**Background**

Owners of sloping gardens of 500 to 1,000 m² want a walk-behind petrol lawn mower that drives itself and starts at the push of a button. The maker is a garden-machinery firm with its own press shop and moulding shop.

**Goals**

- Mow 750 m² in 30 minutes of walking, with strips overlapping by a tenth, at a driven pace of 3 to 4.5 km/h.
- Cut at any height from 30 mm to 60 mm, in steps of 10 mm or less, set from one place, with the cutter staying level.
- Collect at least 45 l of clippings, or throw them out at the side. A full box weighs up to 12 kg.
- Drive up a 15° slope with a full box.
- Start from a battery that can be charged indoors, with a hand start in reserve.
- Be washed inside from a 16 mm garden hose coupling, without tipping.

**Constraints**

- 50,000 machines a year.
- Dry mass up to 45 kg, for two people to lift.
- Passes a 700 mm gate with any side attachment off.
- Stows without tools, box off, in a space 1.1 m long and 0.8 m high.
- Grip 0.9 to 1.2 m above the ground at every cutting height. It takes 150 N pressed down.
- The engine is given: 173 cm³, 3 kW at 2,800 rpm, about 12 kg, with a 14.4 V starter, recoil starter, blade brake and interlock. Three M8 threads lie on a 203 mm circle and two M6 threads 60 mm either side of the shaft. The 25 mm keyed shaft reaches 60 mm below the flange and takes an M10 bolt.
- Letting go stops the drive, and stops the blade within 3 s.
- Blade tip speed up to 96.5 m/s. The guard reaches at least 3 mm below the blade. Unused outlets close by themselves.
- Wet grass, fuel, sun and thrown stones.
- Moulds may have at most two side slides. Final assembly is by hand.

## Design

**How wide a cut, and how much push**

At 3.7 km/h a 450 mm blade with a tenth of overlap covers 750 m² in exactly 30 minutes, which leaves no reserve. I take 520 mm: 0.9 × 0.52 m × 3,700 m/h = 1,730 m²/h, or 26 minutes. The tips then run at π × 0.52 m × 2,800/60 = 76 m/s.

At the mass limit, machine and full box weigh 57 kg, or 559 N. A 15° slope takes 145 N, and rolling in grass perhaps a tenth of the weight, so the wheels must push with about 200 N.

**Which wheels drive**

Front drive would be easy to lift off for turning. But the box hangs about 330 mm behind the rear axle, and on a 670 mm wheelbase 12 kg there takes some 60 N off the front wheels. So the rear wheels drive. They are 280 mm in diameter and stand outside the deck. The 200 mm front wheels stand ahead of its round wall, beside the apron.

**Changing height without losing the drive**

Setting each wheel separately fails the brief. A gearbox that moves with the axle would change the belt's length at every step. Instead, the rear wheels swing on arms about the gearbox's cross shaft. A 15-tooth pinion on that shaft meshes with a 75-tooth rim inside the wheel, both of module 2, so the centre distance is (75 − 15) × 2/2 = 60 mm. The arms are 60 mm long too, and the mesh is the same at every height.

A swing of 48° lifts the deck by 60 × sin 48° = 44.6 mm, in seven positions. A steel link moves the front arms in parallel. The lever is 42CrMo4 hardened to a spring temper; it is pulled sideways out of one slot and springs into the next. The slotted quadrant is cast into the right handle bracket. A tension spring takes part of the weight.

**From 2,800 rpm to walking pace**

Equal belt pulleys, an 8:1 worm and the 5:1 wheel gears give 40:1. The wheels turn at 70 rpm, which is 3.7 km/h. The 200 N push needs 28 N·m at the wheels and 5.6 N·m on the cross shaft; I size the shaft for 7.5 N·m. If one wheel takes all of that, its teeth carry 7.5 N·m/15 mm = 500 N over 12 mm of width, so the rear wheels are glass-filled PP and the front ones plain PP.

A differential would let the wheels turn at different speeds in a bend. A sliding pin and ramps in each sintered pinion do the same with two small parts: the outer wheel overruns.

**A deck around a short shaft**

The shaft ends only 60 mm below its flange, and the blade is to come down to 25 mm, 5 mm below the lowest height asked for. The engine therefore stands in a well 40 mm below the deck's top, and the blade steps down 14 mm outside its seat. The blade is 3 mm 42CrMo4, hardened to 42 HRC, with raised trailing wings that lift the grass. Two lugs on the adapter drive it, and the M10 bolt clamps it.

Cast aluminium 3 mm thick would weigh 8.1 kg/m² against 11.8 for 1.5 mm steel. But it can crack where steel dents, and the mass limit does not call for it. The deck is drawn DC01.

**Two ways out for the grass**

A PP baffle forms the rear wall of the cutting chamber and the floor of a duct to the box. Two springs press the rear door on the box, or shut the duct when the box is off. A sprung flap does the same at the side, over a removable chute. The box has a moulded top with vents and a fabric bag that lets air through. An 8 mm wire frame hangs it on two pegs.

**A handle that stows**

Folded forward in one piece, the handle would reach 830 mm ahead of the blade axis, and the machine would be over 1.3 m long. So it has a second joint. The lower part folds by 144° and the upper part back by 160°. Cam levers clamp all four joints. Face teeth below and lips above stop them from slipping.

The tube is 22 × 1.5 mm, with a section modulus of 464 mm³. With 150 N on the grip, 820 mm behind the socket's mouth, each leg sees 61.5 N·m, or 133 MPa against a yield of 235.

**Letting go**

One bail for everything would rule out mowing without the drive. There are two, in 7 mm wire. The engine bail works the engine's brake and interlock, the drive bail the clutch. The start button and a removable 14.4 V battery sit in a panel between the handle's legs. The recoil rope is parked in a guide on the right leg.

**Making 50,000 a year**

- Deck: drawn, trimmed and then pierced, so that the holes stay true. It needs open walls and generous radii.
- Brackets, arms and link: stamped and zinc-plated. The axles are plated after welding.
- Handles and bails: bent and punched. The ends of the upper handle and the bails are pressed flat.
- Handle and hinge brackets: die-cast A380 with ribs and 1.5 to 3° of draft on most walls.
- Covers, chute, flap and box top: moulded PP, mostly 2.5 mm thick with 1° of draft. The baffle, flap, box top, rear door, door base and clamp levers use both permitted slides.
- Clamp levers, knobs and height grip: glass-filled nylon.
- Tyres: TPE moulded over the wheels.
- Pinions, blade adapter and axle sleeves: sintered.

Bought complete are the engine, gearbox with clutch, V-belt, battery, switch, 6001 sealed bearings and fasteners.

**Order of assembly**

Wash port and baffle go into the deck first. The gearbox with the rear axle follows, then the handle brackets, height lever, front axle and link. Fascia, chute and flap come next, before the engine. Adapter, belt, belt cover and blade go on from below, and the stay bolt in the duct's floor tightens the belt. Pinions, wheels and caps follow. Box and rear door are built on the bench and then fitted. The lower handle goes on its hinges, and the upper handle follows, complete with panel and bails. The battery is last.

**Check against the brief**

- Area and pace: met, 26 minutes of 30 at 3.7 km/h, between 3 and 4.5.
- Heights: met, 25 to 69.6 mm in steps of 6.0 to 8.4 mm (30 to 60 asked, in steps up to 10). One lever sets them, and four parallel arms keep the blade level. This holds at rest; I estimate that the tips rise 2 to 3 mm at speed.
- Box volume: met. 594 × 327 mm by about 320 mm mean height is 62 l, and more than 50 l remains after the stepped and cut corners, against 45.
- Full box: the wire holds; the box top's clips, the bag's seams and jolts are to be tested. Each hook carries 60 N at 57 mm. The load's centre, some 360 mm behind the pegs, adds a level pull of about 100 N a hook (120 N × 360/220/2). In 6 mm wire that would be near 200 MPa against a yield of 235, and jolts might bend it. The frame is therefore of 8 mm wire, which sees about 85 MPa (200 × (6/8)³), and the clips in the box top are sized to match.
- 15° slope: shaft torque has reserve; the stress in the rear wheels' teeth and the load left on the front wheels are to be worked out, and tyre grip on wet grass is to be tested.
- Starting: met, with a removable battery and recoil reserve.
- Washing: to be tested. The port takes the coupling, but the engine's cover overhangs it 100 mm higher up, so the hose must bend aside; if it kinks, the port needs an elbow.
- Mass: met, 38 kg of 45.
- Gate: met, about 595 mm of 700.
- Stowing: met, 0.91 m long and 0.67 m high, or 0.71 m at the highest setting, within 1.1 by 0.8 m.
- Grip height: met, 1.01 to 1.05 m, within 0.9 to 1.2.
- 150 N on the grip: the tube holds; the clamped joints are to be tested.
- Letting go: missed until the engine bail has a spring that throws it off the grip. The 3 s stop is then to be tested. The drive's stop isn't shown: the clutch's return spring must pull the drive bail off the grip, and its force is to be worked out.
- Tip speed: met, 76 m/s, under 96.5.
- Guard: met, 5 mm below the blade at the deck, the baffle and the belt cover's lip. The two mouldings reach down level with the deck, because 1.5 mm higher they would leave only 0.5 mm of reserve, which the tolerances of moulding and blade together can use up.
- Outlets: met; both covers are sprung shut. Their resistance to stones, and the baffle's, is to be tested.
- Engine: met; deck, belt cover and adapter take its threads and shaft.
- Side discharge, collecting wet grass, and the mouldings in sun and fuel: to be tested. The PP needs a UV-stabilised grade, which the model doesn't name yet.
- Slides: met, two at most in a moulding. Hand assembly: met, in the order above.
- 50,000 a year: not shown; cycle times and tool counts have to be worked out.

Three points need special care. The gap at the blade tips is 4 mm at the belt cover's lip, about 9 mm at the baffle and about 13 mm at the deck's round wall, and it is larger at the outlets and under the ribs that carry the front axle. The 4 mm must be checked against all tolerances. The engine bail is light to hold, because its cable pulls only about 4.5 mm off the pivot when the bail lies on the grip; its return must be proved with worn cables. A spring at its pivot must throw it off the grip without the cable's help; its strength and its seat beside the drive bail are to be worked out, and the bail will be less light to hold. The rear duct relies on a separate plastic wall, which must be in place before the machine may run; what ensures this is still to be settled.

The model that follows doesn't yet have the engine bail's spring. That holds up its release, because the spring protects people from the blade.

design.py (build123d, millimetres) builds the pieces and their assembly, and ends with product, the parts list, where each made piece names the folder of its shop programs. Its other words: bodies: what moves as one, the first standing still; joins: how the copies of a body hold; joints: a tree, each at 0 in the pose drawn; stops: copies that meet at the end of a range; loops: pins that close a linkage; couples: gears, screws, belts and cables; rolls: how it runs on the floor; springs: their two ends; cables: drawn only; order: each copy with the way it comes from, and how far; show: about six seconds of the product at work; along: threaded on before the wire is fixed; carries: the load of its use; yearly: how many are made in a year; spec: the ratings, loads, sizes and flows of such a product; turn: leaves its place by turning. Part 1 of 3:

FILE: design.py
"""Self-propelled petrol lawn mower with electric start. +x is forward, and the blade turns about the z axis."""
from functools import cache, partial
from math import acos, atan2, cos, degrees, dist, pi, radians, sin, tan

from build123d import *


def polar(radius, angle, about=(0, 0)):
    return about[0] + radius * cos(radians(angle)), about[1] + radius * sin(radians(angle))


def both(half):
    """An outline, from its half on one side of the x axis."""
    return [*half, *((x, -y, *rest) for x, y, *rest in reversed(half) if y)]


def across(side, point, y):
    """The place at point (x, z), y out on that side, with its z axis pointing outward."""
    return Pos(point[0], side * y, point[1]) * Rot(X=-90 * side)


def rearward(point, rise):
    """A frame at point (x, z) whose x axis climbs to the rear."""
    return Pos(point[0], 0, point[1]) * Rot(Y=rise) * Rot(Z=180)


RIGHT, LEFT = SIDES = -1, 1
SIDE, FRONT = Plane.XZ, Plane((0, 0, 0), x_dir=(0, 0, 1), z_dir=(1, 0, 0))
WALL, DRAFT, CAST_DRAFT, K_FACTOR = 2.5, 1, 3, 0.43
PLAY, PRESS = 0.2, 0.08
M6_HOLE, CLAMP_HOLE, M8_HOLE, M10_HOLE, RIVET_HOLE = 6.6, 8.5, 9, 11, 6.3
SCREW_HOLE, PILOT, BOSS_D = 5.5, 3.8, 10  # for 4.8 tapping screws
ROD_D, ROD_CHAMFER, WASHER_T = 6, 0.5, 1.6

# Deck
DECK_T, DECK_R, DECK_HALF, DECK_REAR = 1.5, 268, 200, -335
SKIRT, FLANGE, RIM_Z, SKIRT_Z = 6, 18, 21.5, 44
WALL_Z, SHOULDER_Z, DECK_Z, ENGINE_Z = 54, 118, 150, 110
TUNNEL_HALF, TUNNEL_Z = 163, 245
WELL = [(0, ENGINE_Z), (125, ENGINE_Z, 12), (261, 270), (0, 270)]
APRON = both([(170, 228), (225, 177, 30), (392, 177, 14)])  # under the fascia
RIB_Y, SEAT_Z = (104, 170), RIM_Z + 10  # two ribs in the apron, and their seats for the front brackets
BAFFLE_SCREWS = [(-322, 157), (-244, 157)]
SIDE_OPENING = [(-44, 62, 10), (148, 62, 5), (90, 102, 10), (-44, 102, 10)]
ENGINE_BOLTS = [polar(101.5, a) for a in (0, 120, 240)]  # engine flange: three M8 on a 203 circle
WASH_PORT = polar(178, 70)

# Blade and belt
BLADE_HALF, BLADE_W, BLADE_T, BLADE_STEP, BLADE_SEAT = 258.5, 55, 3, 14, 36
CUT_Z, EDGE_L, EDGE_ANGLE = 25, 105, 30
BLADE_LUGS = [(-21, 0), (21, 0)]
CRANK_D, CRANK_END_Z, KEY_Z = 25, 50, 58
BELT_Z, PULLEY_R, PULLEY_TOP = 61, 30, 70
ADAPTER_R, ADAPTER_TOP, ADAPTER_Z = 20, 88, CUT_Z + BLADE_STEP + BLADE_T
GROOVE = [(PULLEY_R, BELT_Z - 5), (PULLEY_R - 9, BELT_Z - 1.7), (PULLEY_R - 9, BELT_Z + 1.7), (PULLEY_R, BELT_Z + 5)]  # V-belt section Z
COVER_BOLTS, COVER_HALF, COVER_Z, COVER_TOP = both([(0, 60)]), 42, 47, ENGINE_Z - DECK_T
COVER_SCREW, COVER_SEAT = (-240, 0), COVER_TOP - 18  # a well in the belt cover meets a boss under the baffle's tongue
BELT_GATE = both([(0, COVER_HALF + 3), (COVER_TOP - WALL, COVER_HALF + 1.2)])

# Wheel drive: 40 to 1 in all, for 3.7 km/h at 2800 rpm
WORM_MODULE, WORM_STARTS, WORM_TEETH = 1.5, 2, 16
WORM_FACE, WORM_X, WORM_LEAD = 8, 18, pi * WORM_MODULE * WORM_STARTS
MODULE, PINION_TEETH, RING_TEETH = 2, 15, 75
SHAFT_D, SLEEVE_D, SLEEVE_COLLAR, SLEEVE_Y = 12, 24, 28, 197
PINION_Y, PINION_W, RATCHET_W, RATCHET_R = 244, 16, 5, 9.9
DRIVE_PIN_D, DRIVE_PIN_L = 4, 16

# Wheels
FRONT_WHEEL = FRONT_R, FRONT_HALF, FRONT_SEAT = 100, 23, 83
REAR_WHEEL = REAR_R, REAR_HALF, REAR_SEAT = 140, 28, 118
FRONT_X, FRONT_Y, REAR_X, REAR_Y = 325, 217, -345, 266
FRONT_GROOVES, REAR_GROOVES, LUG_COUNT = range(-14, 15, 7), (-5, 0, 5), 26
FRONT_COVER, REAR_COVER = (FRONT_R, 6), (REAR_R, 2, True)
TREAD, SIDEWALL, CAP_HOOKS, CAP_LEDGE = 7, 3, 6, 6
WEB, HUB_IN, HUB_OUT, COLLAR_D = 1.5, -20, 6, 17
STUB_D, JOURNAL_D, BEARING_D, BEARING_W = 12, 11.97, 28, 8  # bearing 6001
PETAL = both([(0.37, 0.15, 0.06), (0.61, 0.52, 0.09), (0.81, 0.18, 0.4)])  # in parts of the cap's radius

# Height setting: seven steps from 25 to 70 mm
CRANK, SWING, STEPS = MODULE * (RING_TEETH - PINION_TEETH) / 2, 48, 7
AXLE_D, PLATE_T, BRACKET_T = 14, 4, 3
STUB_AT, LINK_AT, ROD_AT = polar(CRANK, 180 - SWING), polar(CRANK, 76), polar(46, 166)  # on the axle arms
FRONT_PIVOT, REAR_PIVOT = ((x - STUB_AT[0], r - STUB_AT[1]) for x, r in ((FRONT_X, FRONT_R), (REAR_X, REAR_R)))
STAY_ARM, STAY_RISE = 50, 28  # the stay draws the gearbox's arm up, which rocks its pulley back and tightens the belt
STAY_X = REAR_PIVOT[0] - STAY_ARM
FRONT_ARM_Y, REAR_ARM_Y, FRONT_BRACKET_Y = 177, 204, 176.5
FRONT_BOLTS, REAR_BOLTS = (24, 48), [(34, -27), (62, -4)]  # from the pivots
LEVER_ANGLE, LEVER_T, LEVER_HALF, LEVER_OFFSET = 42, 2, 12, 40
LEVER_RIVETS, GRIP_BOLTS = (34, 52), (200, 218)
QUADRANT_R, QUADRANT_Y, TOOTH_AT, TOOTH_DEPTH, LATCH = 123, 200, 17, 4, 5
LINK_EAR, SPRING_EAR = (190, 42), (-252, 235)  # ends of the assist spring
SPRING_EYE, SPRING_EYE_D = (SPRING_EAR[0] - 4.5, 24), 3  # a cross hole in the bracket's peg takes its hook

# Fascia
FASCIA_HALF, FASCIA_Z, LEDGE_Z, POCKET_Z = 175, 140, 122, 68
FASCIA_PLAN = both([(185, FASCIA_HALF), (388, FASCIA_HALF, 8), (403, 100, 200), (407, 0)])
COVER_PLAN = both([(244, 92, 8), (298, 72, 12)])
FASCIA_SCREWS, BRIDGE_SCREWS, PLATE_PEGS = both([(342, 65), (380, 45)]), both([(355, 135)]), both([(272, 55)])

# Side discharge
FLAP_R, FLAP_Z, FLAP_HALF, FLAP_TOP = 190, 166, 84, 5
FLAP_SHUT, FLAP_OPEN, FLAP_SPRING_Y = 25, -96, -56
FLAP_RIM, FLAP_RIB_Y = -68.2, -101.5  # the rib closes on the deck behind the opening
HOLDER_T, EAR_Y, FLAP_BOLTS = 2, 64, both([(180, 14)])
CHUTE_TURN, CHUTE_HOOKS, HOOK_R, HOOK_ANGLE = 12, (-38, 38), 204, 65

# Rear door and grass box
DOOR_PIVOT, DOOR_RISE, DOOR_OPEN, DOOR_SPRING_Y = (-314, 295), 15, -48, 90
DOOR_RIM, DOOR_TOP, DOOR_L, DOOR_HALF, DOOR_EAR = 10, 26, 296, 148, 149.5
BASE_HALF, BASE_SCREWS = 145, both([(-291, 45)])
FLOOR_Z, SHIELD_AT = 135, (-280, 34.5)
BOX_Z, BOX_RISE, BOX_L, BOX_HALF, BOX_CORNER = 38, 6, 602, 168, 42
CLOTH, STRIP_T, BAG_BEND = 1, 2, 25
BAG_HALF, BAG_L = BOX_HALF - WALL - STRIP_T, BOX_L - 8
LID_EDGE_Z, LID_EDGE_ANGLE, LID_REAR_Z, LID_LAP = 97, 20, 290, 17
CLIPS, CLIP_PITCH, CLIP_L, CLIP_MIDDLE = 6, 77, 40, 335
BOX_HANDLE_SCREWS, BOX_PEG, BOX_LIFT = [(278, 0), (552, 0)], (-316, 257), 1.6

# Handle: places are measured along the tube from the lower hinge
HINGE, HANDLE_RISE, FOLD, UPPER_FOLD = (-316, 320), 29.5, 144, 160
TUBE_D, TUBE_WALL, TUBE_BEND, GRIP_BEND, FOAM_D = 22, 1.5, 44, 48, 32
LOWER_Y, UPPER_Y = 195, 212
JOINT_S, CROSSBAR_S, GUIDE_S, GUARD_S, BAIL_S = 535, 605, 682, 978, 1025
HINGE_R, HINGE_Y, STOP_R, CLAMP_Y = 30, 180, 20, UPPER_Y + TUBE_WALL
HINGE_PITCH, HINGE_TOOTH, HINGE_FLANK, GRIP_DEPTH = 18, 2.2, 25, 1.3  # face teeth of the hinges; they and the saddles' lips grip so deep
SOCKET_L, SOCKET_BOLT, BLOCK_RIM = 105, 70, 4
BRACKET_BOLTS, BRACKET_FOOT = [(-314, 185), (-272, 185)], 168
KNEE, GRIP = (1126, UPPER_Y, 0), (1124, 132, 136)
CAM_R, CAM_HALF, CAM_L, CAM_OPEN = 12.5, 13, 105, 124
CAM_FREE = 110  # from here on the legs of a handle can spring out of their teeth or lips, and it folds
CAM_CENTRE = polar(1.5, 260)  # the shut cam stands 10 degrees past centre
CAM_Y = CLAMP_Y + WASHER_T + CAM_R - CAM_CENTRE[1]
CAM_REST = UPPER_Y + TUBE_D / 2 - CAM_Y

# Controls
BAIL_D, BAIL_FLAT, BAIL_EYE, BAIL_BEND = 7, 18, 8, 16
ENGINE_BAIL_Y, ENGINE_BAIL_ANGLE, ENGINE_BAIL_SWING, BRAKE_SWING = 196.4, 88, 64, 32
DRIVE_BAIL_Y, DRIVE_BAIL_ANGLE, DRIVE_BAIL_SWING, CLUTCH_SWING = 199.4, -43, 28, 23
CABLE_R, CABLE_EYE, CABLE_D, CABLE_SEATS = 34, 2.5, 4, (16, 23)
ARM_L, ARM_SPRING, RETURN_L, CABLE_STOP = 33, 20, 68, -33  # arms of brake and clutch
POST_R, HOOK_GAP, SPRING_Z = 2.5, 3.4, 9.5  # posts of their springs
PANEL_S, PANEL_RIM, PANEL_TOP, PANEL_FEET = 845, -8, 4, (-90, 90)
BUTTON_AT, BUTTON_D = (62, 62), 19
BATTERY_HALF, BATTERY_FLOOR, BATTERY_FRONT = 41, -38, -26
BATTERY_SCREWS, CONTACTS, CONTACT_Z = both([(-16, 52), (16, 52)]), (-12, 12), -22

# Half lengths of the rods
FRONT_AXLE, REAR_AXLE = FRONT_ARM_Y + PLATE_T + 2, REAR_ARM_Y + PLATE_T + 2
SHIELD_HALF, SHIELD_ROD, FLAP_SHAFT, DOOR_SHAFT = DECK_HALF - 5, DECK_HALF + SKIRT + 4, FLAP_HALF + 5, DOOR_EAR + 3.5

DOOR, HANDLE = rearward(DOOR_PIVOT, DOOR_RISE), rearward(HINGE, HANDLE_RISE)
PANEL, CHUTE = HANDLE * Pos(X=PANEL_S), Rot(Z=CHUTE_TURN - 90)
FLAP = CHUTE * Pos(FLAP_R, 0, FLAP_Z)
GEARBOX, PULLEY_X = Pos(REAR_PIVOT[0], 0, REAR_PIVOT[1]), REAR_PIVOT[0] + WORM_X
BRAKE_MOUNT, CLUTCH_MOUNT = Pos(-116, 68, 232), Pos(5, 109, 17) * Rot(Z=-90)


def mouth(z):
    """The point at that height of the sloping face on which door and box close."""
    return DOOR_PIVOT[0] - DOOR_RIM / cos(radians(DOOR_RISE)) - (DOOR_PIVOT[1] - z) * tan(radians(DOOR_RISE)), z


BOX = rearward(mouth(BOX_Z), BOX_RISE)
LID = Plane(BOX.inverse() * DOOR)
LID_EDGE = Pos(Z=LID_EDGE_Z) * Rot(Y=-LID_EDGE_ANGLE) * Pos(CLIP_MIDDLE, 0, LID_LAP / 2)


# Sketches

def filled(wire):
    face = Face(wire)
    return face if face.normal_at().Z > 0 else -face


def sketch(corners, inset=0):
    """A face through corners (x, y) or (x, y, radius), moved in by inset."""
    face = Face(Wire.make_polygon([c[:2] for c in corners]))
    for x, y, radius in (c for c in corners if any(c[2:])):
        face = face.fillet_2d(radius, face.vertices().sort_by_distance((x, y, 0))[:1])
    return filled(face.outer_wire().offset_2d(-inset, Kind.INTERSECTION) if inset else face.outer_wire())


def rect(x0, x1, y0, y1, radius=0):
    return sketch([(x0, y0, radius), (x1, y0, radius), (x1, y1, radius), (x0, y1, radius)])


def discs(d, *centres):
    return Sketch([Pos(*c) * Face(Wire.make_circle(d / 2)) for c in centres or [(0, 0)]])


def hexagon(flats):
    return sketch([polar(flats / 2 / cos(pi / 6), a) for a in range(0, 360, 60)])


def lobes(radius, *centres):
    return Face(sketch(centres).outer_wire().offset_2d(radius))


def gear(module, teeth, dedendum, addendum, thicker):
    """An involute outline, 20 degrees, with a tooth on +x."""
    pitch, step, edges = module * teeth / 2, 360 / teeth, []
    base, root, tip = pitch * cos(radians(20)), pitch - dedendum * module, pitch + addendum * module
    foot, roll = max(root, base), lambda r: tan(a := acos(base / r)) - a
    half = lambda r: degrees((pi * module / 2 + thicker) / 2 / pitch + roll(pitch) - roll(r))
    for a in (step * k for k in range(teeth)):
        edges += [Edge.make_three_point_arc(*(polar(r, a + s * half(r)) for r in (foot, pitch, tip))) for s in SIDES]
        edges.append(Edge.make_line(polar(tip, a - half(tip)), polar(tip, a + half(tip))))
        edges.append(Edge.make_three_point_arc(polar(foot, a + half(foot)), polar(root, a + step / 2), polar(foot, a + step - half(foot))))
    return Face(Wire(edges))


# Features, which act on the part being built

def pad(face, start, end, taper=0, plane=Plane.XY, mode=Mode.ADD):
    """Extrudes a sketch from start to end, drawing in by taper."""
    solids = [Solid.extrude(Pos(Z=start) * f, (0, 0, end - start)) for f in face.faces()]
    if taper:
        root = Plane((0, 0, start), z_dir=(0, 0, end - start))
        solids = [s.draft(s.faces().filter_by(Axis.Z, reverse=True), root, taper) for s in solids]
    add([plane * s for s in solids], mode=mode)


pocket, trim = partial(pad, mode=Mode.SUBTRACT), partial(pad, mode=Mode.INTERSECT)


def drafted(face, start, end, draft=DRAFT):
    """The room that a mould's steel leaves: it widens toward end."""
    with BuildPart() as room:
        pad(face, start, end, -draft)
    return room.part


def turn(corners, inset=0, mode=Mode.ADD):
    """Revolves a section (radius, z) about z."""
    add(Solid.revolve(SIDE * sketch([(r or -inset, *rest) for r, *rest in corners], inset), 360, Axis.Z), mode=mode)


def hollow(form, *sizes):
    """The skin of a form, one wall thick."""
    add(form(*sizes))
    add(form(*sizes, t=WALL), mode=Mode.SUBTRACT)


def bosses(centres, tip, form):
    """Screw bosses that rise from tip to the skin of a form."""
    with BuildPart(mode=Mode.PRIVATE) as posts:
        pad(discs(BOSS_D, *centres), tip, tip + 50, -0.6)
        pocket(discs(PILOT + 0.3, *centres), tip, tip + 50, 0.55)
        add(form(t=1), mode=Mode.INTERSECT)
    add(posts.part)


def core_out(cells, start, floor, draft=CAST_DRAFT):
    """Pockets of a casting, with round corners."""
    for cell in cells.faces().filter_by(lambda f: f.area > 60):
        with BuildPart(mode=Mode.PRIVATE) as steel:
            pad(filled(cell.outer_wire().offset_2d(-2).offset_2d(2)), start, floor, draft)
            fillet(steel.edges().group_by(Axis.Z)[-(floor > start)], 0.8)
        add(steel.part, mode=Mode.SUBTRACT)


def route(points, radius):
    with BuildLine() as line:
        FilletPolyline(*points, radius=radius)
    return line.wire()


def bent(path, d, wall=0):
    section = discs(d) - discs(d - 2 * wall) if wall else discs(d)
    add(Solid.sweep(Plane(path @ 0, z_dir=path % 0) * section.face(), path))


def flat_ended(points, radius, d, wall, flat):
    """Bent tube or wire whose ends are pressed flat, square to y."""
    points = [Vector(p) for p in points]
    thick, wide = (2 * wall, pi * (d - wall) / 2 + wall) if wall else (0.4 * d, 1.96 * d)
    for end, inner in ((0, 1), (-1, -2)):
        at = Plane(points[end], x_dir=(0, 1, 0), z_dir=points[inner] - points[end])
        section, round_again = rect(-thick / 2, thick / 2, -wide / 2, wide / 2), at.offset(flat + 1.2 * d)
        pad(section, 0, flat, plane=at)
        loft([at.offset(flat) * section, round_again * discs(d).face()])
        points[end] = round_again.origin
    bent(route(points, radius), d, wall)


def allowance(angle, radius, t):
    return radians(abs(angle)) * (radius + K_FACTOR * t)


def joggle(x, rise, angle, radius, t, half):
    """Two opposite bends from x on that set the rest off by rise, and the length that they use up."""
    a, arc, radii = radians(abs(angle)), allowance(angle, radius, t), 2 * radius + t
    straight = (rise - radii * (1 - cos(a))) / sin(a)
    bends = [((u, half), (u, -half), way * angle, radius) for u, way in ((x + 1.5 * arc + straight, -1), (x + arc / 2, 1))]
    return bends, straight * (1 - cos(a)) + 2 * arc - radii * sin(a)


def fold(blank, t, bends=()):
    """Sheet from its blank; each bend (from, to, angle, radius) lifts what lies left of its line, outermost first."""
    sheet = Solid.extrude(blank.face(), (0, 0, t))
    for a, b, angle, radius in bends:
        arc = allowance(angle, radius, t)
        at = Plane(a, x_dir=Vector(b) - Vector(a), z_dir=(0, 0, 1)).location * Pos(Y=-arc / 2)
        sheet, beyond = at.inverse() * sheet, Pos(Z=-1000) * Solid.make_box(dist(a, b), 2000, 2000)
        axis = Axis((0, 0, t + radius if angle > 0 else -radius), (angle, 0, 0))
        flange, kept = Pos(Y=-arc) * (sheet & Pos(Y=arc) * beyond), sheet - beyond
        roots = (sheet & beyond).faces().filter_by(Axis.Y).filter_by_position(Axis.Y, -0.001, 0.001)
        sheet = at * kept.fuse(*(Solid.revolve(f, abs(angle), axis) for f in roots), flange.rotate(axis, abs(angle)))
    add(sheet)


def make_sheet(flat):
    with BuildPart() as sheet:
        fold(*flat)
    return sheet.part


def make_turned(section):
    with BuildPart() as piece:
        turn(section)
    return piece.part


def make_ring(bore, d, length):
    return make_turned([(bore / 2, 0), (d / 2, 0), (d / 2, length), (bore / 2, length)])


def make_rod(d, half):
    with BuildPart() as rod:
        Cylinder(d / 2, 2 * half)
        chamfer(rod.edges().filter_by(GeomType.CIRCLE), ROD_CHAMFER)
    return rod.part


# Deck

def deck_plan(grow=0):
    with BuildSketch() as plan:
        Circle(DECK_R + grow)
        add(rect(DECK_REAR - 120, 0, -DECK_HALF - grow, DECK_HALF + grow))
        fillet(plan.vertices().filter_by_position(Axis.X, -DECK_R, 0), 60 - grow)
    return plan.face()


@cache
def deck_forms():
    """The outside and the inside of the drawn shell, before it is trimmed."""
    rear = DECK_REAR - 15
    with BuildPart() as tunnel:
        pad(sketch([(rear, 60), (rear, TUNNEL_Z), (-255, TUNNEL_Z, 60), (20, 130), (20, 60)]), -TUNNEL_HALF, TUNNEL_HALF, plane=SIDE)
        fillet([e for e in tunnel.edges() if abs(e.center().Y) > 1 and e.center().Z > 160], 20)
    with BuildPart() as rib:
        pad(rect(180, 388, *RIB_Y, 16), 10, 100, 12)
        trim(sketch([(170, 0), (170, 80), (335, SEAT_Z, 40), (400, SEAT_Z), (400, 0)]), -200, 0, plane=SIDE)
        fillet(rib.edges(Select.NEW).filter_by(lambda e: e.center().Z > RIM_Z), 6)
    with BuildPart() as form:
        level = lambda *zs: [e for z in zs for e in form.edges().filter_by_position(Axis.Z, z - 0.01, z + 0.01) if e.center().X > rear + 1 and e.center().length < 440]
        pad(deck_plan(SKIRT), 0, SKIRT_Z)
        pad(deck_plan(SKIRT), SKIRT_Z, WALL_Z, degrees(atan2(SKIRT, WALL_Z - SKIRT_Z)))
        pad(deck_plan(), WALL_Z, SHOULDER_Z)
        pad(deck_plan(), SHOULDER_Z, DECK_Z, 62)
        split(bisect_by=Plane.YZ.offset(rear))
        fillet(level(SKIRT_Z, WALL_Z), 10)
        fillet(level(SHOULDER_Z, DECK_Z), 25)
        add(tunnel)
        fillet(form.edges(Select.NEW).filter_by_position(Axis.X, rear + 1, 0), 12)
        turn(WELL, mode=Mode.SUBTRACT)
        fillet(form.edges(Select.NEW), 15)
        add([rib.part, rib.part.mirror(SIDE)])
        fillet(form.edges(Select.NEW).filter_by(lambda e: e.bounding_box().max.Z > RIM_Z - 1), 10)
        pad(rect(rear, 450, -450, 450), 0, RIM_Z)
        fillet(level(RIM_Z), 6)
    return form.part, form.solid().offset_3d([], -DECK_T)


def front_bolts():
    return both([(FRONT_PIVOT[0], FRONT_BRACKET_Y - y) for y in FRONT_BOLTS])


def rear_bolts():
    return [(REAR_PIVOT[0] + x, REAR_PIVOT[1] + z) for x, z in REAR_BOLTS]


def deck_top_holes():
    bolts = discs(M8_HOLE, *ENGINE_BOLTS) + discs(M6_HOLE, *COVER_BOLTS, *front_bolts())
    return bolts + discs(70) + discs(12.5, WASH_PORT) + discs(SCREW_HOLE, *FASCIA_SCREWS) + discs(PILOT, *BASE_SCREWS) + CHUTE * discs(PILOT, *FLAP_BOLTS)


def deck_side_holes():
    return discs(M8_HOLE, *BRACKET_BOLTS) + discs(M6_HOLE, *rear_bolts(), SHIELD_AT) + discs(PILOT, *BAFFLE_SCREWS)

def make_deck():
    outside, inside = deck_forms()
    with BuildPart() as deck:
        add(outside)
        add(inside, mode=Mode.SUBTRACT)
        trim(deck_plan(FLANGE) + sketch(APRON), 10, 300)
        notch = (REAR_PIVOT[0] + 17, REAR_PIVOT[1] + 13)
        pocket(sketch([(-400, 0), (notch[0], 0), (*notch, 10), (DECK_REAR, notch[1]), (DECK_REAR, 300), (-400, 300)]), -300, 300, plane=SIDE)
        pocket(sketch(SIDE_OPENING), 200, 300, plane=SIDE)
        pocket(deck_top_holes(), 0, 300)
        pocket(deck_side_holes(), -300, 300, plane=SIDE)
    return deck.part


def baffle_form(t=0):
    with BuildPart() as form:
        pad(sketch([mouth(0), (*mouth(FLOOR_Z), 5), (-150, FLOOR_Z), (-150, 0)], t), -210, 210, plane=SIDE)
        pocket(discs(2 * (DECK_R + 1 + t)), 0, FLOOR_Z, -DRAFT)
    return form.part

def cheek_holes():  # the handle brackets' nuts pass through the cheeks and bear on the deck
    return discs(22, *BRACKET_BOLTS) + discs(SCREW_HOLE, *BAFFLE_SCREWS)


def make_baffle():  # rear wall of the cutting chamber and floor of the grass duct
    inside = TUNNEL_HALF - DECK_T
    with BuildPart() as baffle:
        hollow(baffle_form)
        with BuildPart(mode=Mode.INTERSECT):
            pad(sketch(both([(RIM_Z - DECK_T, 198), (110, 196), (FLOOR_Z - 4, inside + 3), (FLOOR_Z, inside)])), -450, 0, plane=FRONT)
            pad(sketch(both([(RIM_Z - DECK_T, 209), (SKIRT_Z - 2, 208), (WALL_Z + 2, 196)])), -200, 0, plane=FRONT)  # its ends reach into the deck's skirt
        pocket(rect(-450, -350, 0, BOX_Z), -210, 210, plane=SIDE)
        pad(rect(-DECK_R - 10, -100, -COVER_HALF - 1.2, COVER_HALF + 1.2) & discs(2 * DECK_R + 8), COVER_TOP - WALL, COVER_TOP)
        pocket(sketch(BELT_GATE), -290, -250, plane=FRONT)
        pad(discs(BOSS_D, COVER_SCREW), COVER_SEAT, COVER_TOP - WALL, -0.6)
        pocket(discs(PILOT + 0.3, COVER_SCREW), COVER_SEAT, COVER_TOP - WALL, 0.55)
        with BuildPart(mode=Mode.PRIVATE) as cheek:
            pad(sketch([mouth(FLOOR_Z - 2), mouth(222), (-262, 222), (-222, 200), (-220, FLOOR_Z - 2)]), inside - 3.6, inside, plane=SIDE)
            split(bisect_by=Plane((0, 3.6 - inside, FLOOR_Z), z_dir=(0, -1, -0.018)))
            pocket(cheek_holes(), 0, 200, plane=SIDE)
        add([cheek.part, cheek.part.mirror(SIDE)])
        with BuildPart():  # gussets beside the stay
            pad(Sketch([rect(-400, STAY_X + 12, s * 9, s * 11.5) for s in SIDES]), FLOOR_Z - 1, 70, 0.55)
            trim(sketch([mouth(70), mouth(FLOOR_Z), (STAY_X + 12, FLOOR_Z)]), -20, 20, plane=SIDE)
            add(baffle_form(1), mode=Mode.INTERSECT)
        pocket(discs(M6_HOLE, (STAY_X, 0)), 100, FLOOR_Z)
    return baffle.part


def shield_section():  # trailing shield
    return (discs(12) + Rot(Z=21.6) * rect(-90, 0, -1.25, 1.25) - discs(ROD_D - PRESS)).face()


def make_shield():
    with BuildPart() as shield:
        pad(shield_section(), -SHIELD_HALF, SHIELD_HALF)
    return shield.part


SEAL_R, SEAL_CORD, SEAL_Z, SEAL_W = 6, 2.5, 19, 3.3  # groove for an O-ring 12 x 2.5
WASH_SECTION = [(3.5, -12), (6, -12), (6, 0), (10, 0), (10, 4), (8, 4), (8, 10), (6.5, 10), (6.5, 14), (8, 14), (8, SEAL_Z), (SEAL_R, SEAL_Z),
                (SEAL_R, SEAL_Z + SEAL_W), (8, SEAL_Z + SEAL_W), (8, 24), (6, 26), (3.5, 26)]  # 16 mm hose coupling


# Blade and drive

def blade_flat():
    (outer, inner), lost = joggle(BLADE_SEAT, BLADE_STEP, -30, 8, BLADE_T, BLADE_W)
    end, edge = BLADE_HALF + lost, BLADE_W / 2
    half = [(end, -edge, 2), (end, edge, 5), (176, edge, 5), (176, -1, 2.9), (170, -1, 2.9), (170, 10, 5), (140, edge, 20)]
    bends = [((173, 6), (end + 1, 6), 30, 8), outer, inner]
    blank = sketch(half + [(-x, -y, r) for x, y, r in half]) - discs(10.2) - discs(8.4, *BLADE_LUGS)
    return blank, BLADE_T, [((s * a[0], s * a[1]), (s * b[0], s * b[1]), *rest) for a, b, *rest in bends for s in SIDES]


def make_blade():
    with BuildPart() as blade:
        fold(*blade_flat())
        edge = (-BLADE_STEP, BLADE_W / 2)
        with PolarLocations(0, 2):
            pocket(sketch([edge, polar(10, EDGE_ANGLE - 90, edge), polar(5, 0, edge)]), BLADE_HALF - EDGE_L, BLADE_HALF + 1, plane=FRONT)
    return blade.part


def blade_washer_flat():
    return discs(54) - discs(10.5), PLATE_T


def crank_seat():  # for a 25 mm crankshaft with a DIN 6885 key, 8 x 7
    return discs(CRANK_D) + rect(0, 15.8, -4, 4)


def make_adapter(groove=GROOVE):
    with BuildPart() as adapter:
        turn([(M10_HOLE / 2, ADAPTER_Z), (PULLEY_R, ADAPTER_Z), *groove, (PULLEY_R, PULLEY_TOP), (ADAPTER_R + 2, PULLEY_TOP), (ADAPTER_R, PULLEY_TOP + 1), (ADAPTER_R, ADAPTER_TOP), (M10_HOLE / 2, ADAPTER_TOP)])
        pocket(crank_seat(), CRANK_END_Z, ADAPTER_TOP)
        pad(discs(8, *BLADE_LUGS), ADAPTER_Z, ADAPTER_Z - 2.6, 6)
    return adapter.part


def make_key():
    with BuildPart() as key:
        pad(rect(KEY_Z, KEY_Z + 25, -4, 4, 3.9), 8.5, 15.5, plane=FRONT)
    return key.part


def make_belt():
    with BuildPart() as belt:
        with BuildSketch(Plane((PULLEY_X / 2, 0, BELT_Z)), mode=Mode.PRIVATE) as run:
            SlotCenterToCenter(-PULLEY_X, 2 * PULLEY_R)
        sweep(Plane.YZ * Pos(Y=BELT_Z) * sketch(both([(PULLEY_R - 6, 2.8), (PULLEY_R, 5)])), run.sketch.wire())
    return belt.part


def belt_cover_form(t=0):
    with BuildPart() as form:
        pad(sketch(both([(-300, COVER_HALF), (48, COVER_HALF, 35)]), t), COVER_Z + t, COVER_TOP + t, -DRAFT)
        fillet(form.edges().group_by(Axis.Z)[0], 5 - t)
    return form.part


def make_belt_cover():
    with BuildPart() as cover:
        pad(rect(-12, 12, -72, 72, 8) - discs(M6_HOLE, *COVER_BOLTS), COVER_TOP - 3, COVER_TOP)
        hollow(belt_cover_form)
        pocket(discs(2 * PULLEY_R + 6), COVER_Z, COVER_Z + WALL)
        pad(discs(15, COVER_SCREW), COVER_SEAT, COVER_Z, -DRAFT)
        pocket(discs(10, COVER_SCREW), COVER_SEAT - WALL, COVER_Z, -DRAFT)
        pocket(discs(SCREW_HOLE, COVER_SCREW), COVER_SEAT - WALL, COVER_SEAT)
        pocket(sketch([(-320, 0), (-DECK_R, 0), (2 - DECK_R, COVER_TOP - WALL), (-99, COVER_TOP - WALL), (-98, 120), (-320, 120)]), -80, 80, plane=SIDE)
        pad(rect(1 - DECK_R, 4 - DECK_R, 5 - COVER_HALF, COVER_HALF - 5), COVER_Z, RIM_Z - DECK_T, DRAFT)
    return cover.part


def cable_mount(swing):
    """The plate on engine or gearbox that carries a cable's stop, its arm and the arm's spring."""
    x, y, _ = spring_ends(swing)[1]
    with BuildPart() as mount:
        pad(rect(CABLE_STOP - 3, x + 10, -7, ARM_L + 8, 3) - discs(6), -3, 0)
        pad(rect(0, 10, -ARM_L - 6, 6 - ARM_L) - discs(CABLE_D + PLAY, (4, -ARM_L)), CABLE_STOP - 3, CABLE_STOP, plane=FRONT)
        spring_post(Pos(x + HOOK_GAP, y))
    return mount.part


def spring_ends(swing, hand=1):
    """Where the return spring starts on an arm swung so far, and where it ends."""
    x, y = polar(ARM_SPRING, 90 + swing)
    return [(x + HOOK_GAP + length, hand * y, SPRING_Z) for length in (0, RETURN_L)]


def spring_post(place):
    add(place * make_turned([(0, 0), (POST_R, 0), (POST_R, 16), (POST_R + 1.5, 16), (POST_R + 1.5, 17), (0, 17)]))


def make_cable_arm():
    with BuildPart() as arm:
        pad(rect(-6, 6, -6, ARM_L + 5, 5) - discs(CABLE_EYE, (0, ARM_L)), PLAY, 3)
        turn([(0, -4.5), (4.5, -4.5), (4.5, -3.1), (2.95, -3.1), (2.95, PLAY), (0, PLAY)])
        spring_post(Pos(0, ARM_SPRING, PLAY))
    return arm.part


def make_gearbox():
    worm = (WORM_X, 0)
    with BuildPart() as case:
        pad(discs(56), -35, 35, plane=SIDE)
        fillet(case.edges().filter_by(GeomType.CIRCLE), 8)
        pad(discs(24), -55, 55, plane=SIDE)
        pad(rect(-31, 31, -40, 40, 10), -3, 3)
        pad(discs(22, worm), PULLEY_TOP - REAR_PIVOT[1] - 3, 13)
        with Locations((-STAY_ARM, 0, STAY_RISE)):  # forked arm, with a channel that keeps the stay's nut from turning
            pad(sketch([(40, -16), (40, 3), (-8, 3), (-8, -5), (8, -5), (28, -16)]), -8, 8, plane=SIDE)
            pocket(rect(-8, 8, -5.2, 5.2), -6, 0)
            pocket(rect(-12, 4, -M6_HOLE / 2, M6_HOLE / 2, 3), 0, 3)
        add(CLUTCH_MOUNT * cable_mount(CLUTCH_SWING / 2).mirror(SIDE))  # its cable comes in behind the deck
        pocket(discs(SHAFT_D + 0.05), -60, 60, plane=SIDE)
        pocket(discs(28), -WORM_FACE / 2 - 0.5, WORM_FACE / 2 + 0.5, plane=SIDE)
        pocket(discs(8.05, worm), -40, 0)
        pocket(discs(15.5, worm), -WORM_LEAD - 0.1, WORM_LEAD + 0.1)
    return case.part


def twisted(face, middle, length, angle):
    """A left-handed helical extrusion that has this section at its middle."""
    start = (0, 0, middle - length / 2)
    add(Solid.extrude_linear_with_rotation(Pos(*start) * Rot(Z=angle / 2) * face, start, (0, 0, length), -angle))


def make_input_pulley():
    foot = REAR_PIVOT[1] - WORM_LEAD
    with BuildPart() as pulley:
        turn([(0, BELT_Z - 6), (PULLEY_R, BELT_Z - 6), *GROOVE, (PULLEY_R, BELT_Z + 5.8), (4, BELT_Z + 5.8), (4, foot), (0, foot)])
        twisted(Face(Wire.make_ellipse(4.2, 7.5)), REAR_PIVOT[1], 2 * WORM_LEAD, 720)  # worm of two starts
    return pulley.part


def make_drive_shaft():
    groove = PINION_Y + PINION_W + PLAY
    with BuildPart() as shaft:
        Cylinder(SHAFT_D / 2 - 0.03, 2 * (groove + 3.3))
        twisted(gear(WORM_MODULE, WORM_TEETH, 1.15, 0.9, -0.4), 0, WORM_FACE, 9.5)
        for s in SIDES:
            pocket(discs(14) - discs(9), s * groove, s * (groove + 1.15))
            pocket(discs(DRIVE_PIN_D + 0.1, (s * (PINION_Y + RATCHET_W / 2), 0)), -7, 7, plane=FRONT)
    return shaft.part


def ratchet(hand):
    """Three ramps: the shaft's sliding pin drives on their steep faces, and is pushed back when the wheel overruns."""
    ramp = [(6.8, -2.05), (12, -2.05), polar(12, -50), polar(RATCHET_R, -50), polar(8.5, -33)]
    return (discs(2 * RATCHET_R) - [Rot(Z=a) * sketch([(x, hand * y) for x, y in ramp]) for a in (0, 120, 240)]).face()


def pinion_outline():
    return gear(MODULE, PINION_TEETH, 1.1, 1, -0.1)


def make_pinion(hand):
    with BuildPart() as pinion:
        pad(pinion_outline() - discs(SHAFT_D + PLAY), 0, PINION_W)
        pocket(ratchet(hand), 0, RATCHET_W)
    return pinion.part


# Wheels

def hook_shafts(half, seat):  # windows in the web, under the hooks that hold the hub cap
    return PolarLocations(0, CAP_HOOKS) * drafted(rect(seat - 4, seat + 0.1, -7, 7), half - CAP_LEDGE, -2 * WEB)


def make_wheel(radius, half, seat, driven=False):
    rim, edge, bore = radius - TREAD, half - SIDEWALL, BEARING_D / 2
    with BuildPart() as wheel:
        turn([(rim, -edge), (rim - 0.5, edge), (seat, edge), (seat - 0.3, WEB), (bore + 1, WEB),
              (bore + 1, -WEB), (seat + 2.6, -WEB), (seat + 3, edge - 3), (rim - 3.5, edge - 3), (rim - 3, -edge)])
        turn([(bore + 3.3, 0), (bore + 3, HUB_OUT), (bore + 0.03, HUB_OUT), (bore - 0.05, HUB_OUT - BEARING_W), (bore - 1, HUB_OUT - BEARING_W),
              (bore - 1.2, HUB_IN + BEARING_W), (bore - 0.05, HUB_IN + BEARING_W), (bore + 0.03, HUB_IN), (bore + 3, HUB_IN)])
        with PolarLocations(0, 9):
            pad(rect(bore + 2, seat - 5, -1, 1), WEB, HUB_OUT - 0.5, DRAFT)
        with PolarLocations(0, CAP_HOOKS):
            pad(sketch([(seat + 0.1, half - CAP_LEDGE), (seat - 0.9, half - CAP_LEDGE), (seat + 0.1, edge)]), -6, 6, plane=SIDE)
        add(hook_shafts(half, seat), mode=Mode.SUBTRACT)
        if driven:  # gear rim
            pad(discs(MODULE * RING_TEETH + 10) - gear(MODULE, RING_TEETH, 0.65, 1.25, 0.2), -WEB, HUB_IN + 2, 0.6)
    return wheel.part


def make_tyre(radius, half, seat, grooves, lugs=0):
    rim, edge = radius - TREAD, half - SIDEWALL
    with BuildPart() as tyre:
        turn([(rim, -edge), (rim - 2.5, -edge), (rim - 2, -half), (radius - 1, -half, 5), (radius, 0), (radius - 1, half, 5), (seat + 1.8, half), (seat + 1.5, edge), (rim - 0.5, edge)])
        for z in grooves:
            turn([(radius + 1, z - 1.6), (radius - 2, z - 0.8), (radius - 2, z + 0.8), (radius + 1, z + 1.6)], mode=Mode.SUBTRACT)
        for s in SIDES if lugs else ():
            with PolarLocations(0, lugs, s * 90 / lugs):
                pocket(sketch(both([(s * 10, 3), (s * (half + 1), 9)])), 0, 8, plane=Plane(Pos(X=radius - 3.5) * Rot(Y=-2 * s) * FRONT.location))
    return tyre.part


def petal(size, t):
    return sketch([[size * v for v in corner] for corner in PETAL], -t)


def cap_form(half, seat, t=0):
    with BuildPart() as form:
        turn([(0, -5), (seat - 0.8, -5), (seat - 1.2, half, 3), (0.9 * seat, half), (0.86 * seat, half - 4), (0.31 * seat, half - 2), (0.27 * seat, half + 2), (0, half + 2)], t)
        with PolarLocations(0, 3):
            pocket(petal(seat, 0.7 * t), 10 - t, half + 3, -18)
            pocket(sketch(both([(-0.42 * seat, 1.5), (-0.8 * seat, 0.09 * seat)]), -t), half - 9 - t, half + 3, -12)
    return form.part


def make_hub_cap(half, seat):
    bead = half - CAP_LEDGE - 0.1
    with BuildPart() as cap:
        hollow(cap_form, half, seat)
        split(bisect_by=Plane.XY.offset(WEB))
        turn([(seat - 1.5, bead - 5), (seat - 0.3, bead - 0.5), (seat - 0.3, bead), (seat - 1.5, bead)])
    return cap.part


def inner_cover_form(radius, dish, t=0):
    """z points away from the wheel."""
    with BuildPart() as form:
        turn([(0, -15), (radius - TREAD - 4, -15), (radius - TREAD - 4.5, 0, 3), (0, 0)], t)
        with PolarLocations(0, 3, 60):
            pocket(petal(radius - 10, 0.6 * t), -dish - t, 1, -30)
    return form.part


def make_inner_cover(radius, dish, driven=False):
    with BuildPart() as cover:
        hollow(inner_cover_form, radius, dish)
        split(bisect_by=Plane.XY.offset(-9))
        pad(discs(COLLAR_D + 5), 0, 8, DRAFT)
        pocket(discs(COLLAR_D - PRESS), -9, 8)
        if driven:
            pocket(discs(SLEEVE_COLLAR + 0.5, (CRANK, 0)), -9, 8)
    return cover.part


# Axles and height setting

def stub_section(collar, r=JOURNAL_D / 2):  # a seat for two bearings 6001, and an M8 thread
    end = collar + HUB_OUT - HUB_IN
    return [(0, -PLATE_T), (r, -PLATE_T), (r, 0), (COLLAR_D / 2, 0), (COLLAR_D / 2, collar), (r, collar), (r, end), (3.6, end), (3.6, end + 1.2), (4, end + 1.2), (4, end + 13), (0, end + 13)]


FRONT_COLLAR, REAR_COLLAR = FRONT_Y + HUB_IN - FRONT_ARM_Y - PLATE_T, REAR_Y + HUB_IN - REAR_ARM_Y - PLATE_T
SLEEVE_STEP, SLEEVE_L = REAR_ARM_Y + PLATE_T - SLEEVE_Y, PINION_Y - PLAY - SLEEVE_Y
SLEEVE_SECTION = [(SHAFT_D / 2, 0), (SLEEVE_D / 2, 0), (SLEEVE_D / 2, SLEEVE_STEP), (SLEEVE_COLLAR / 2, SLEEVE_STEP), (SLEEVE_COLLAR / 2, SLEEVE_L), (SHAFT_D / 2, SLEEVE_L)]


def keyhole(angle):
    """A seat for the sleeve, with a throat that passes only the bare shaft."""
    return discs(SLEEVE_D + PLAY) + Rot(Z=angle) * rect(0, 90, -6.5, 6.5)


def front_arm_flat():
    return lobes(14, (0, 0), LINK_AT, STUB_AT) - discs(AXLE_D + PLAY) - discs(STUB_D + PLAY, STUB_AT) - discs(8, LINK_AT), PLATE_T


def rear_arm_flat():
    rivets = [polar(r, LEVER_ANGLE) for r in LEVER_RIVETS]
    plate = lobes(14, (8, -8), rivets[1], LINK_AT, STUB_AT, ROD_AT, (-8, -10)) - keyhole(330)
    return plate - discs(AXLE_D + PLAY, ROD_AT) - discs(STUB_D + PLAY, STUB_AT) - discs(8, LINK_AT) - discs(RIVET_HOLE, *rivets), PLATE_T


def rear_bracket_flat():
    return lobes(11, (-10, 7), (4, 7), *REAR_BOLTS[::-1], (-10, -16)) - keyhole(270) - discs(M6_HOLE, *REAR_BOLTS), BRACKET_T


def front_bracket_flat():
    """The upright's outer face comes to lie at x = 0."""
    arc, start = allowance(90, 4, BRACKET_T), -4 - BRACKET_T
    eye = 2 * start + arc + FRONT_PIVOT[1] - SEAT_Z
    blank = sketch(both([(-60, 15, 4), (eye + 15, 15, 12)])) - discs(AXLE_D + 0.3, (eye, 0)) - discs(M6_HOLE, *((-x, 0) for x in FRONT_BOLTS))
    return blank, BRACKET_T, [((start + arc / 2, 16), (start + arc / 2, -16), 90, 4)]


def link_flat():
    """From the rear pin forward, seen from the right."""
    bends, lost = joggle(225, REAR_ARM_Y - FRONT_ARM_Y, 15, 6, PLATE_T, 50)
    x, z = FRONT_PIVOT[0] - REAR_PIVOT[0] + lost, FRONT_PIVOT[1] - REAR_PIVOT[1]
    ear, top = LINK_EAR
    upper = [(-11, 10, 9), (40, 10, 40), (100, 28, 40), (ear - 2, 28, 3), (ear - 2, top + 9, 6), (ear + 16, top + 9, 6), (ear + 26, 28, 5), (468, 28, 60), (583, z + 19, 60), (x - 40, z + 19, 40), (x + 11, z + 9, 9)]
    lower = [(x + 11, z - 12, 9), (x - 43, z - 1, 20), (578, z - 1, 60), (463, 8, 60), (103, 8, 40), (43, -10, 40), (-11, -10, 9)]
    return sketch(upper + lower) - discs(8, (0, 0), (x, z)) - discs(5, (ear + 6, top)), PLATE_T, bends


def lever_flat():
    bends, lost = joggle(142, LEVER_OFFSET, 45, 4, LEVER_T, LEVER_HALF + 1)
    arc, root = allowance(90, 4, LEVER_T), TOOTH_AT - 4 - LEVER_T / 2
    tip = root + arc + REAR_ARM_Y + PLATE_T - 4 - QUADRANT_Y + TOOTH_DEPTH
    a, b, end, edge = QUADRANT_R - 8, QUADRANT_R + 8, GRIP_BOLTS[1] + lost + 10, LEVER_HALF - 2
    blank = sketch([(22, -LEVER_HALF, 4), (end, -LEVER_HALF, 4), (end, edge, 4), (b, edge, 1.5), (b, tip, 1), (a, tip, 1), (a, edge, 1.5), (22, edge, 4)])
    holes = discs(RIVET_HOLE, *((r, 0) for r in LEVER_RIVETS)) + discs(M6_HOLE, *((r + lost, 0) for r in GRIP_BOLTS))
    return blank - holes, LEVER_T, [*bends, ((a - 2, root + arc / 2), (b + 2, root + arc / 2), -90, 4)]


def grip_bar(t=0):
    with BuildPart() as bar:
        pad(sketch(both([(251, 64, 4), (270, 69, 6)]), t), -t, 25 - t, DRAFT)
        fillet(bar.edges().group_by(Axis.Z)[-1], 3.5 - t)
    return bar.part

def make_height_grip():
    frame = both([(188, 15, 4), (212, 18), (232, 54, 12), (256, 63)])
    window = both([(231, 24, 3), (238, 42, 3), (249, 46)])
    with BuildPart() as grip:
        pad(sketch(frame), 0, 11, DRAFT)
        pocket(sketch(frame, WALL) - sketch(window, -WALL), 3, 11, -DRAFT)
        pocket(sketch(window), 0, 11, -DRAFT)
        hollow(grip_bar)
        for z in (6, 10.5, 15, 19.5):
            pocket(rect(268.8, 275, -58, 58), z - 1, z + 1)
        pocket(discs(M6_HOLE, *((r, 0) for r in GRIP_BOLTS)), 0, 3)
    return grip.part

# Fascia

def fascia_form(t=0):
    with BuildPart() as form:
        pad(sketch(FASCIA_PLAN, t), 10 - t, FASCIA_Z, 2)
        trim(sketch([(150, 0), (150, FASCIA_Z), (305, FASCIA_Z, 10), (322, LEDGE_Z), (388, LEDGE_Z, 6), (406, 56, 20), (415, 0)], t), -200, 200, plane=SIDE)
        trim(sketch(both([(0, 180), (100, 180), (LEDGE_Z + 2, 160, 10), (FASCIA_Z + 2, 110)]), t), 150, 450, plane=FRONT)
        with BuildPart(mode=Mode.SUBTRACT) as recess:  # room for the hand under the bridge
            pad(sketch(both([(328, 84, 20), (440, 98)]), -t), POCKET_Z - t, FASCIA_Z + 1, -8)
            fillet(recess.edges().group_by(Axis.Z)[0].filter_by_position(Axis.X, 0, 430), 9 + t)
    return form.part


def make_fascia():
    with BuildPart() as fascia:
        hollow(fascia_form)
        split(bisect_by=Plane.XY.offset(RIM_Z))
        turn([(0, 0), (DECK_R + 22, 0), (DECK_R + SKIRT + 2, 32), (DECK_R + SKIRT + 1, SKIRT_Z), (DECK_R + 2, WALL_Z + 1), (DECK_R + 0.5, SHOULDER_Z + 0.5, 25), (208, DECK_Z + 0.5), (0, DECK_Z + 0.5)], mode=Mode.SUBTRACT)
        for s in SIDES:
            pocket(Pos(X=FRONT_PIVOT[0]) * sketch([(-18, 0), (-16, 73, 12), (16, 73, 12), (18, 0)]), s * 160, s * 180, plane=SIDE)
        comb = [corner for y in range(0, 160, 24) for corner in ((47, y + 4), (37, y + 8), (37, y + 16), (47, y + 20))]
        pocket(sketch(both([*comb, (47, 190), (0, 190)])), 386, 420, plane=FRONT)
        bosses(FASCIA_SCREWS, RIM_Z, fascia_form)
        pocket(discs(SCREW_HOLE, *BRIDGE_SCREWS, *PLATE_PEGS), 100, FASCIA_Z)
    return fascia.part


def bridge_form(t=0):
    with BuildPart() as form:
        pad(sketch(both([(334, 0), (334, 100, 30), (325, 160, 5), (381, 160, 5), (386, 100, 30)])[1:], t), LEDGE_Z - t, 160, 3)
        trim(sketch([(300, 100), (300, 148), (366, 148, 12), (384, 133, 8), (395, 100)], t), -200, 200, plane=SIDE)
        trim(sketch(both([(100, 175), (135, 160), (152, 105), (170, 104)]), t), 300, 400, plane=FRONT)
    return form.part


def make_bridge():
    with BuildPart() as bridge:
        hollow(bridge_form)
        bosses(BRIDGE_SCREWS, LEDGE_Z, bridge_form)
        for x, z in ((347, 148), (358, 148), (374, 141)):
            pad(rect(x - 2, x + 2, -98, 98, 1.5), z - 1.5, z + 1.5, 5)
    return bridge.part


def make_fascia_cover(staked=True):
    with BuildPart() as cover:
        pad(sketch(COVER_PLAN), FASCIA_Z, FASCIA_Z + 3, DRAFT)
        chamfer(cover.edges().group_by(Axis.Z)[-1], 1.4)
        peg, head = (discs(d, *PLATE_PEGS) - discs(2.5, *PLATE_PEGS) for d in (SCREW_HOLE - PLAY, 8))  # hollow pegs, heat-staked under the fascia
        pad(peg, FASCIA_Z, FASCIA_Z - WALL - (0 if staked else 3), 0.55)
        if staked:
            pad(head, FASCIA_Z - WALL, FASCIA_Z - WALL - 1)
    return cover.part


# Side discharge: x points out from the blade's axis

def holder_flat():
    arc, root = allowance(90, 2.5, HOLDER_T), EAR_Y - 2.5 - HOLDER_T
    eye, hook = root + arc + FLAP_Z - DECK_Z - 2.5 - HOLDER_T, HOOK_R - 3.8
    blank = rect(164, FLAP_R + 6, 2 - root, root - 2, 3) + rect(FLAP_R - 6, FLAP_R + 6, -eye - 6, eye + 6, 5.9)
    blank += [rect(FLAP_R, hook + arc + 5, y - 6, y + 6, 2) for y in CHUTE_HOOKS]
    ears = [((FLAP_R - 7 * s, s * (root + arc / 2)), (FLAP_R + 7 * s, s * (root + arc / 2)), 90, 2.5) for s in SIDES]
    hooks = [((hook + arc / 2, y + 7), (hook + arc / 2, y - 7), HOOK_ANGLE, 2.5) for y in CHUTE_HOOKS]
    return blank - discs(ROD_D + PLAY, *both([(FLAP_R, eye)])) - discs(SCREW_HOLE, *FLAP_BOLTS), HOLDER_T, ears + hooks


def flap_form(t=0):
    plan = both([(-13, FLAP_HALF + 1), (15, FLAP_HALF + 1, 20), (85, 113, 30), (135, 113)])
    steps = [(42, FLAP_TOP), (45, 2), (64, 2), (67, -1), (92, -1, 8), (99, -19), (103, -21), (109, -40), (113, -42), (124, -80)]
    with BuildPart() as form:
        pad(sketch(plan, t), -80 - t, 12, DRAFT)
        trim(sketch([(-12, -90), (-10, 10, 8), (20, 10, 40), (97, 3, 12), (132, -90)], t), -120, 120, plane=SIDE)
        with BuildPart(mode=Mode.SUBTRACT):  # the stepped field between the borders
            pad(sketch([(-20, FLAP_TOP), *steps, (150, -80), (150, 20), (-20, 20)], -t), -120, 120, plane=SIDE)
            trim(sketch(both([(-20, FLAP_HALF - 17), (15, FLAP_HALF - 17), (85, 96), (150, 96)]), -t), -85, 20, -2)
    return form.part


def make_flap():
    with BuildPart() as flap:
        hollow(flap_form)
        trim(sketch([(-20, -7), (20, -7), (50, 0), (80, -14), (118, FLAP_RIM), (140, FLAP_RIM), (140, 20), (-20, 20)]), -120, 120, plane=SIDE)
        with BuildPart():
            pad(rect(60, 140, FLAP_RIB_Y - 0.9, FLAP_RIB_Y + 0.9), FLAP_RIM, 10, -0.55)
            trim(sketch([(76, 6), (78, -22), (99, FLAP_RIM, 2), (140, FLAP_RIM), (140, 6)]), -120, 120, plane=SIDE)
            add(flap_form(1), mode=Mode.INTERSECT)
        pocket(rect(-20, 10, -EAR_Y - PLAY, EAR_Y + PLAY) + rect(0, 30, -EAR_Y - PLAY, FLAP_SPRING_Y + 30), 12, -10, -DRAFT)
        for s in SIDES:
            pad(sketch([(-7, -6, 5), (6, -6, 5), (6, 6), (-15, 10)]), s * (FLAP_HALF - 2), s * (FLAP_HALF + 1), plane=SIDE)  # its heel stops on the deck
        pocket(discs(ROD_D + 0.3), -100, 100, plane=SIDE)
    return flap.part


def chute_roof(t):
    with BuildPart() as form:
        pad(sketch([(225, 124), (252, 124, 20), (440, -45), (355, -306), (225, -108)], t), 25 - t, 130, 8)
        trim(sketch([(200, 0), (200, 118), (268, 118, 20), (420, 41), (460, 0)], t), -320, 320, plane=SIDE)
        split(bisect_by=Plane((322, -254, 70), z_dir=(0.4, -0.17, 1)).offset(-t), keep=Keep.BOTTOM)
        split(bisect_by=Plane((398, -9, 42), z_dir=(0.66, 0.56, 1)).offset(-t), keep=Keep.BOTTOM)
    return form.part


def chute_form(t=0):
    rim = [(420, 30), (397, 30), (363, -66), (293, -300), (420, -300)]
    ribs = [(322, -4), (322, -24), (378, -84), (388, -74)], [(272, -126), (259, -131), (324, -230), (336, -223)]
    with BuildPart() as form:
        add(chute_roof(t - 5))
        trim(sketch(rim, t) + [sketch(rib, t) for rib in ribs], 30 - t, 130, DRAFT)
        add(chute_roof(t))
        with BuildPart():  # the tongue that hangs on the holder
            pad(sketch(both([(180, 54), (290, 60)]), t), 60 - t, 160, 1.2)
            trim(sketch([(175, 50), (175, 158), (222, 158, 15), (268, 134, 15), (288, 50)], t), -70, 70, plane=SIDE)
    return form.part


def make_chute():
    with BuildPart() as chute:
        hollow(chute_form)
        trim(sketch([(200, 140), (300, 140), (400, -4), (378, -67, 60), (318, -270), (200, -270)]), 35, 170, -0.6)
        turn([(0, 0), (DECK_R + SKIRT + 1, 0), (DECK_R + SKIRT, SKIRT_Z + 1), (DECK_R + 1, WALL_Z + 1), (DECK_R, SHOULDER_Z, 25), (208, DECK_Z), (0, DECK_Z)], mode=Mode.SUBTRACT)
        for y in CHUTE_HOOKS:
            pocket(rect(HOOK_R, HOOK_R + 3.8, y - 6.3, y + 6.3), DECK_Z, 170)
        pocket(rect(FLAP_R + 90, FLAP_R + 120, FLAP_RIB_Y - 2.5, FLAP_RIB_Y + 2.5, 2), SHOULDER_Z, 90, -DRAFT)  # takes the flap's rib
    return chute.part


FLAP_SPRING, DOOR_SPRING = (1.5, 11.5, 16 + 4 / 360, (36, 25.5)), (2.5, 18, 17 + 38 / 360, (33, 58.7))  # wire, mean diameter, coils and legs
DOOR_COIL = DOOR_SPRING[2] * (DOOR_SPRING[0] + 0.1)
DOOR_SPRINGS = DOOR_SPRING_Y, -DOOR_SPRING_Y - DOOR_COIL  # one at each end of the hinge
RETURN_SPRING, ASSIST_SPRING = (1.7, 12), (2, 16)  # wire and outer diameter


def make_tension_spring(wire, outer, length):
    return make_ring(outer - 2 * wire, outer, length)


def make_torsion_spring(wire, mean, coils, legs):
    length = coils * (wire + 0.1)
    with BuildPart() as spring:
        turn([(mean / 2 + x * wire / 2, z, 0.45 * wire) for x, z in ((-1, -wire / 2), (1, -wire / 2), (1, length + wire / 2), (-1, length + wire / 2))])
        pad(discs(wire - 0.05, (mean / 2, 0)), 0, legs[0], plane=SIDE)
        pad(discs(wire - 0.05, (mean / 2, length)), 0, -legs[1], plane=Plane(Rot(Z=360 * coils) * SIDE.location))
    return spring.part


# Rear door and grass box

def door_base_form(t=0):
    with BuildPart() as form:
        for y0, y1, low in ((-BASE_HALF, -90, 0), (-92, 92, 3), (90, BASE_HALF, 0)):
            with BuildPart():
                pad(rect(-330, -250, y0 + t * (not low) - 2 * low, y1 - t * (not low) + 2 * low), TUNNEL_Z - t, 320, DRAFT)
                trim(sketch([(-325, 230), (-322, 314, 12), (-268, 314, 40), (-260, 230)], t + low), -150, 150, plane=SIDE)
    return form.part


def spring_window():
    return drafted(Sketch([rect(-335, -303, -y - DOOR_COIL - 4, 4 - y) for y in DOOR_SPRINGS]), 280, 320)
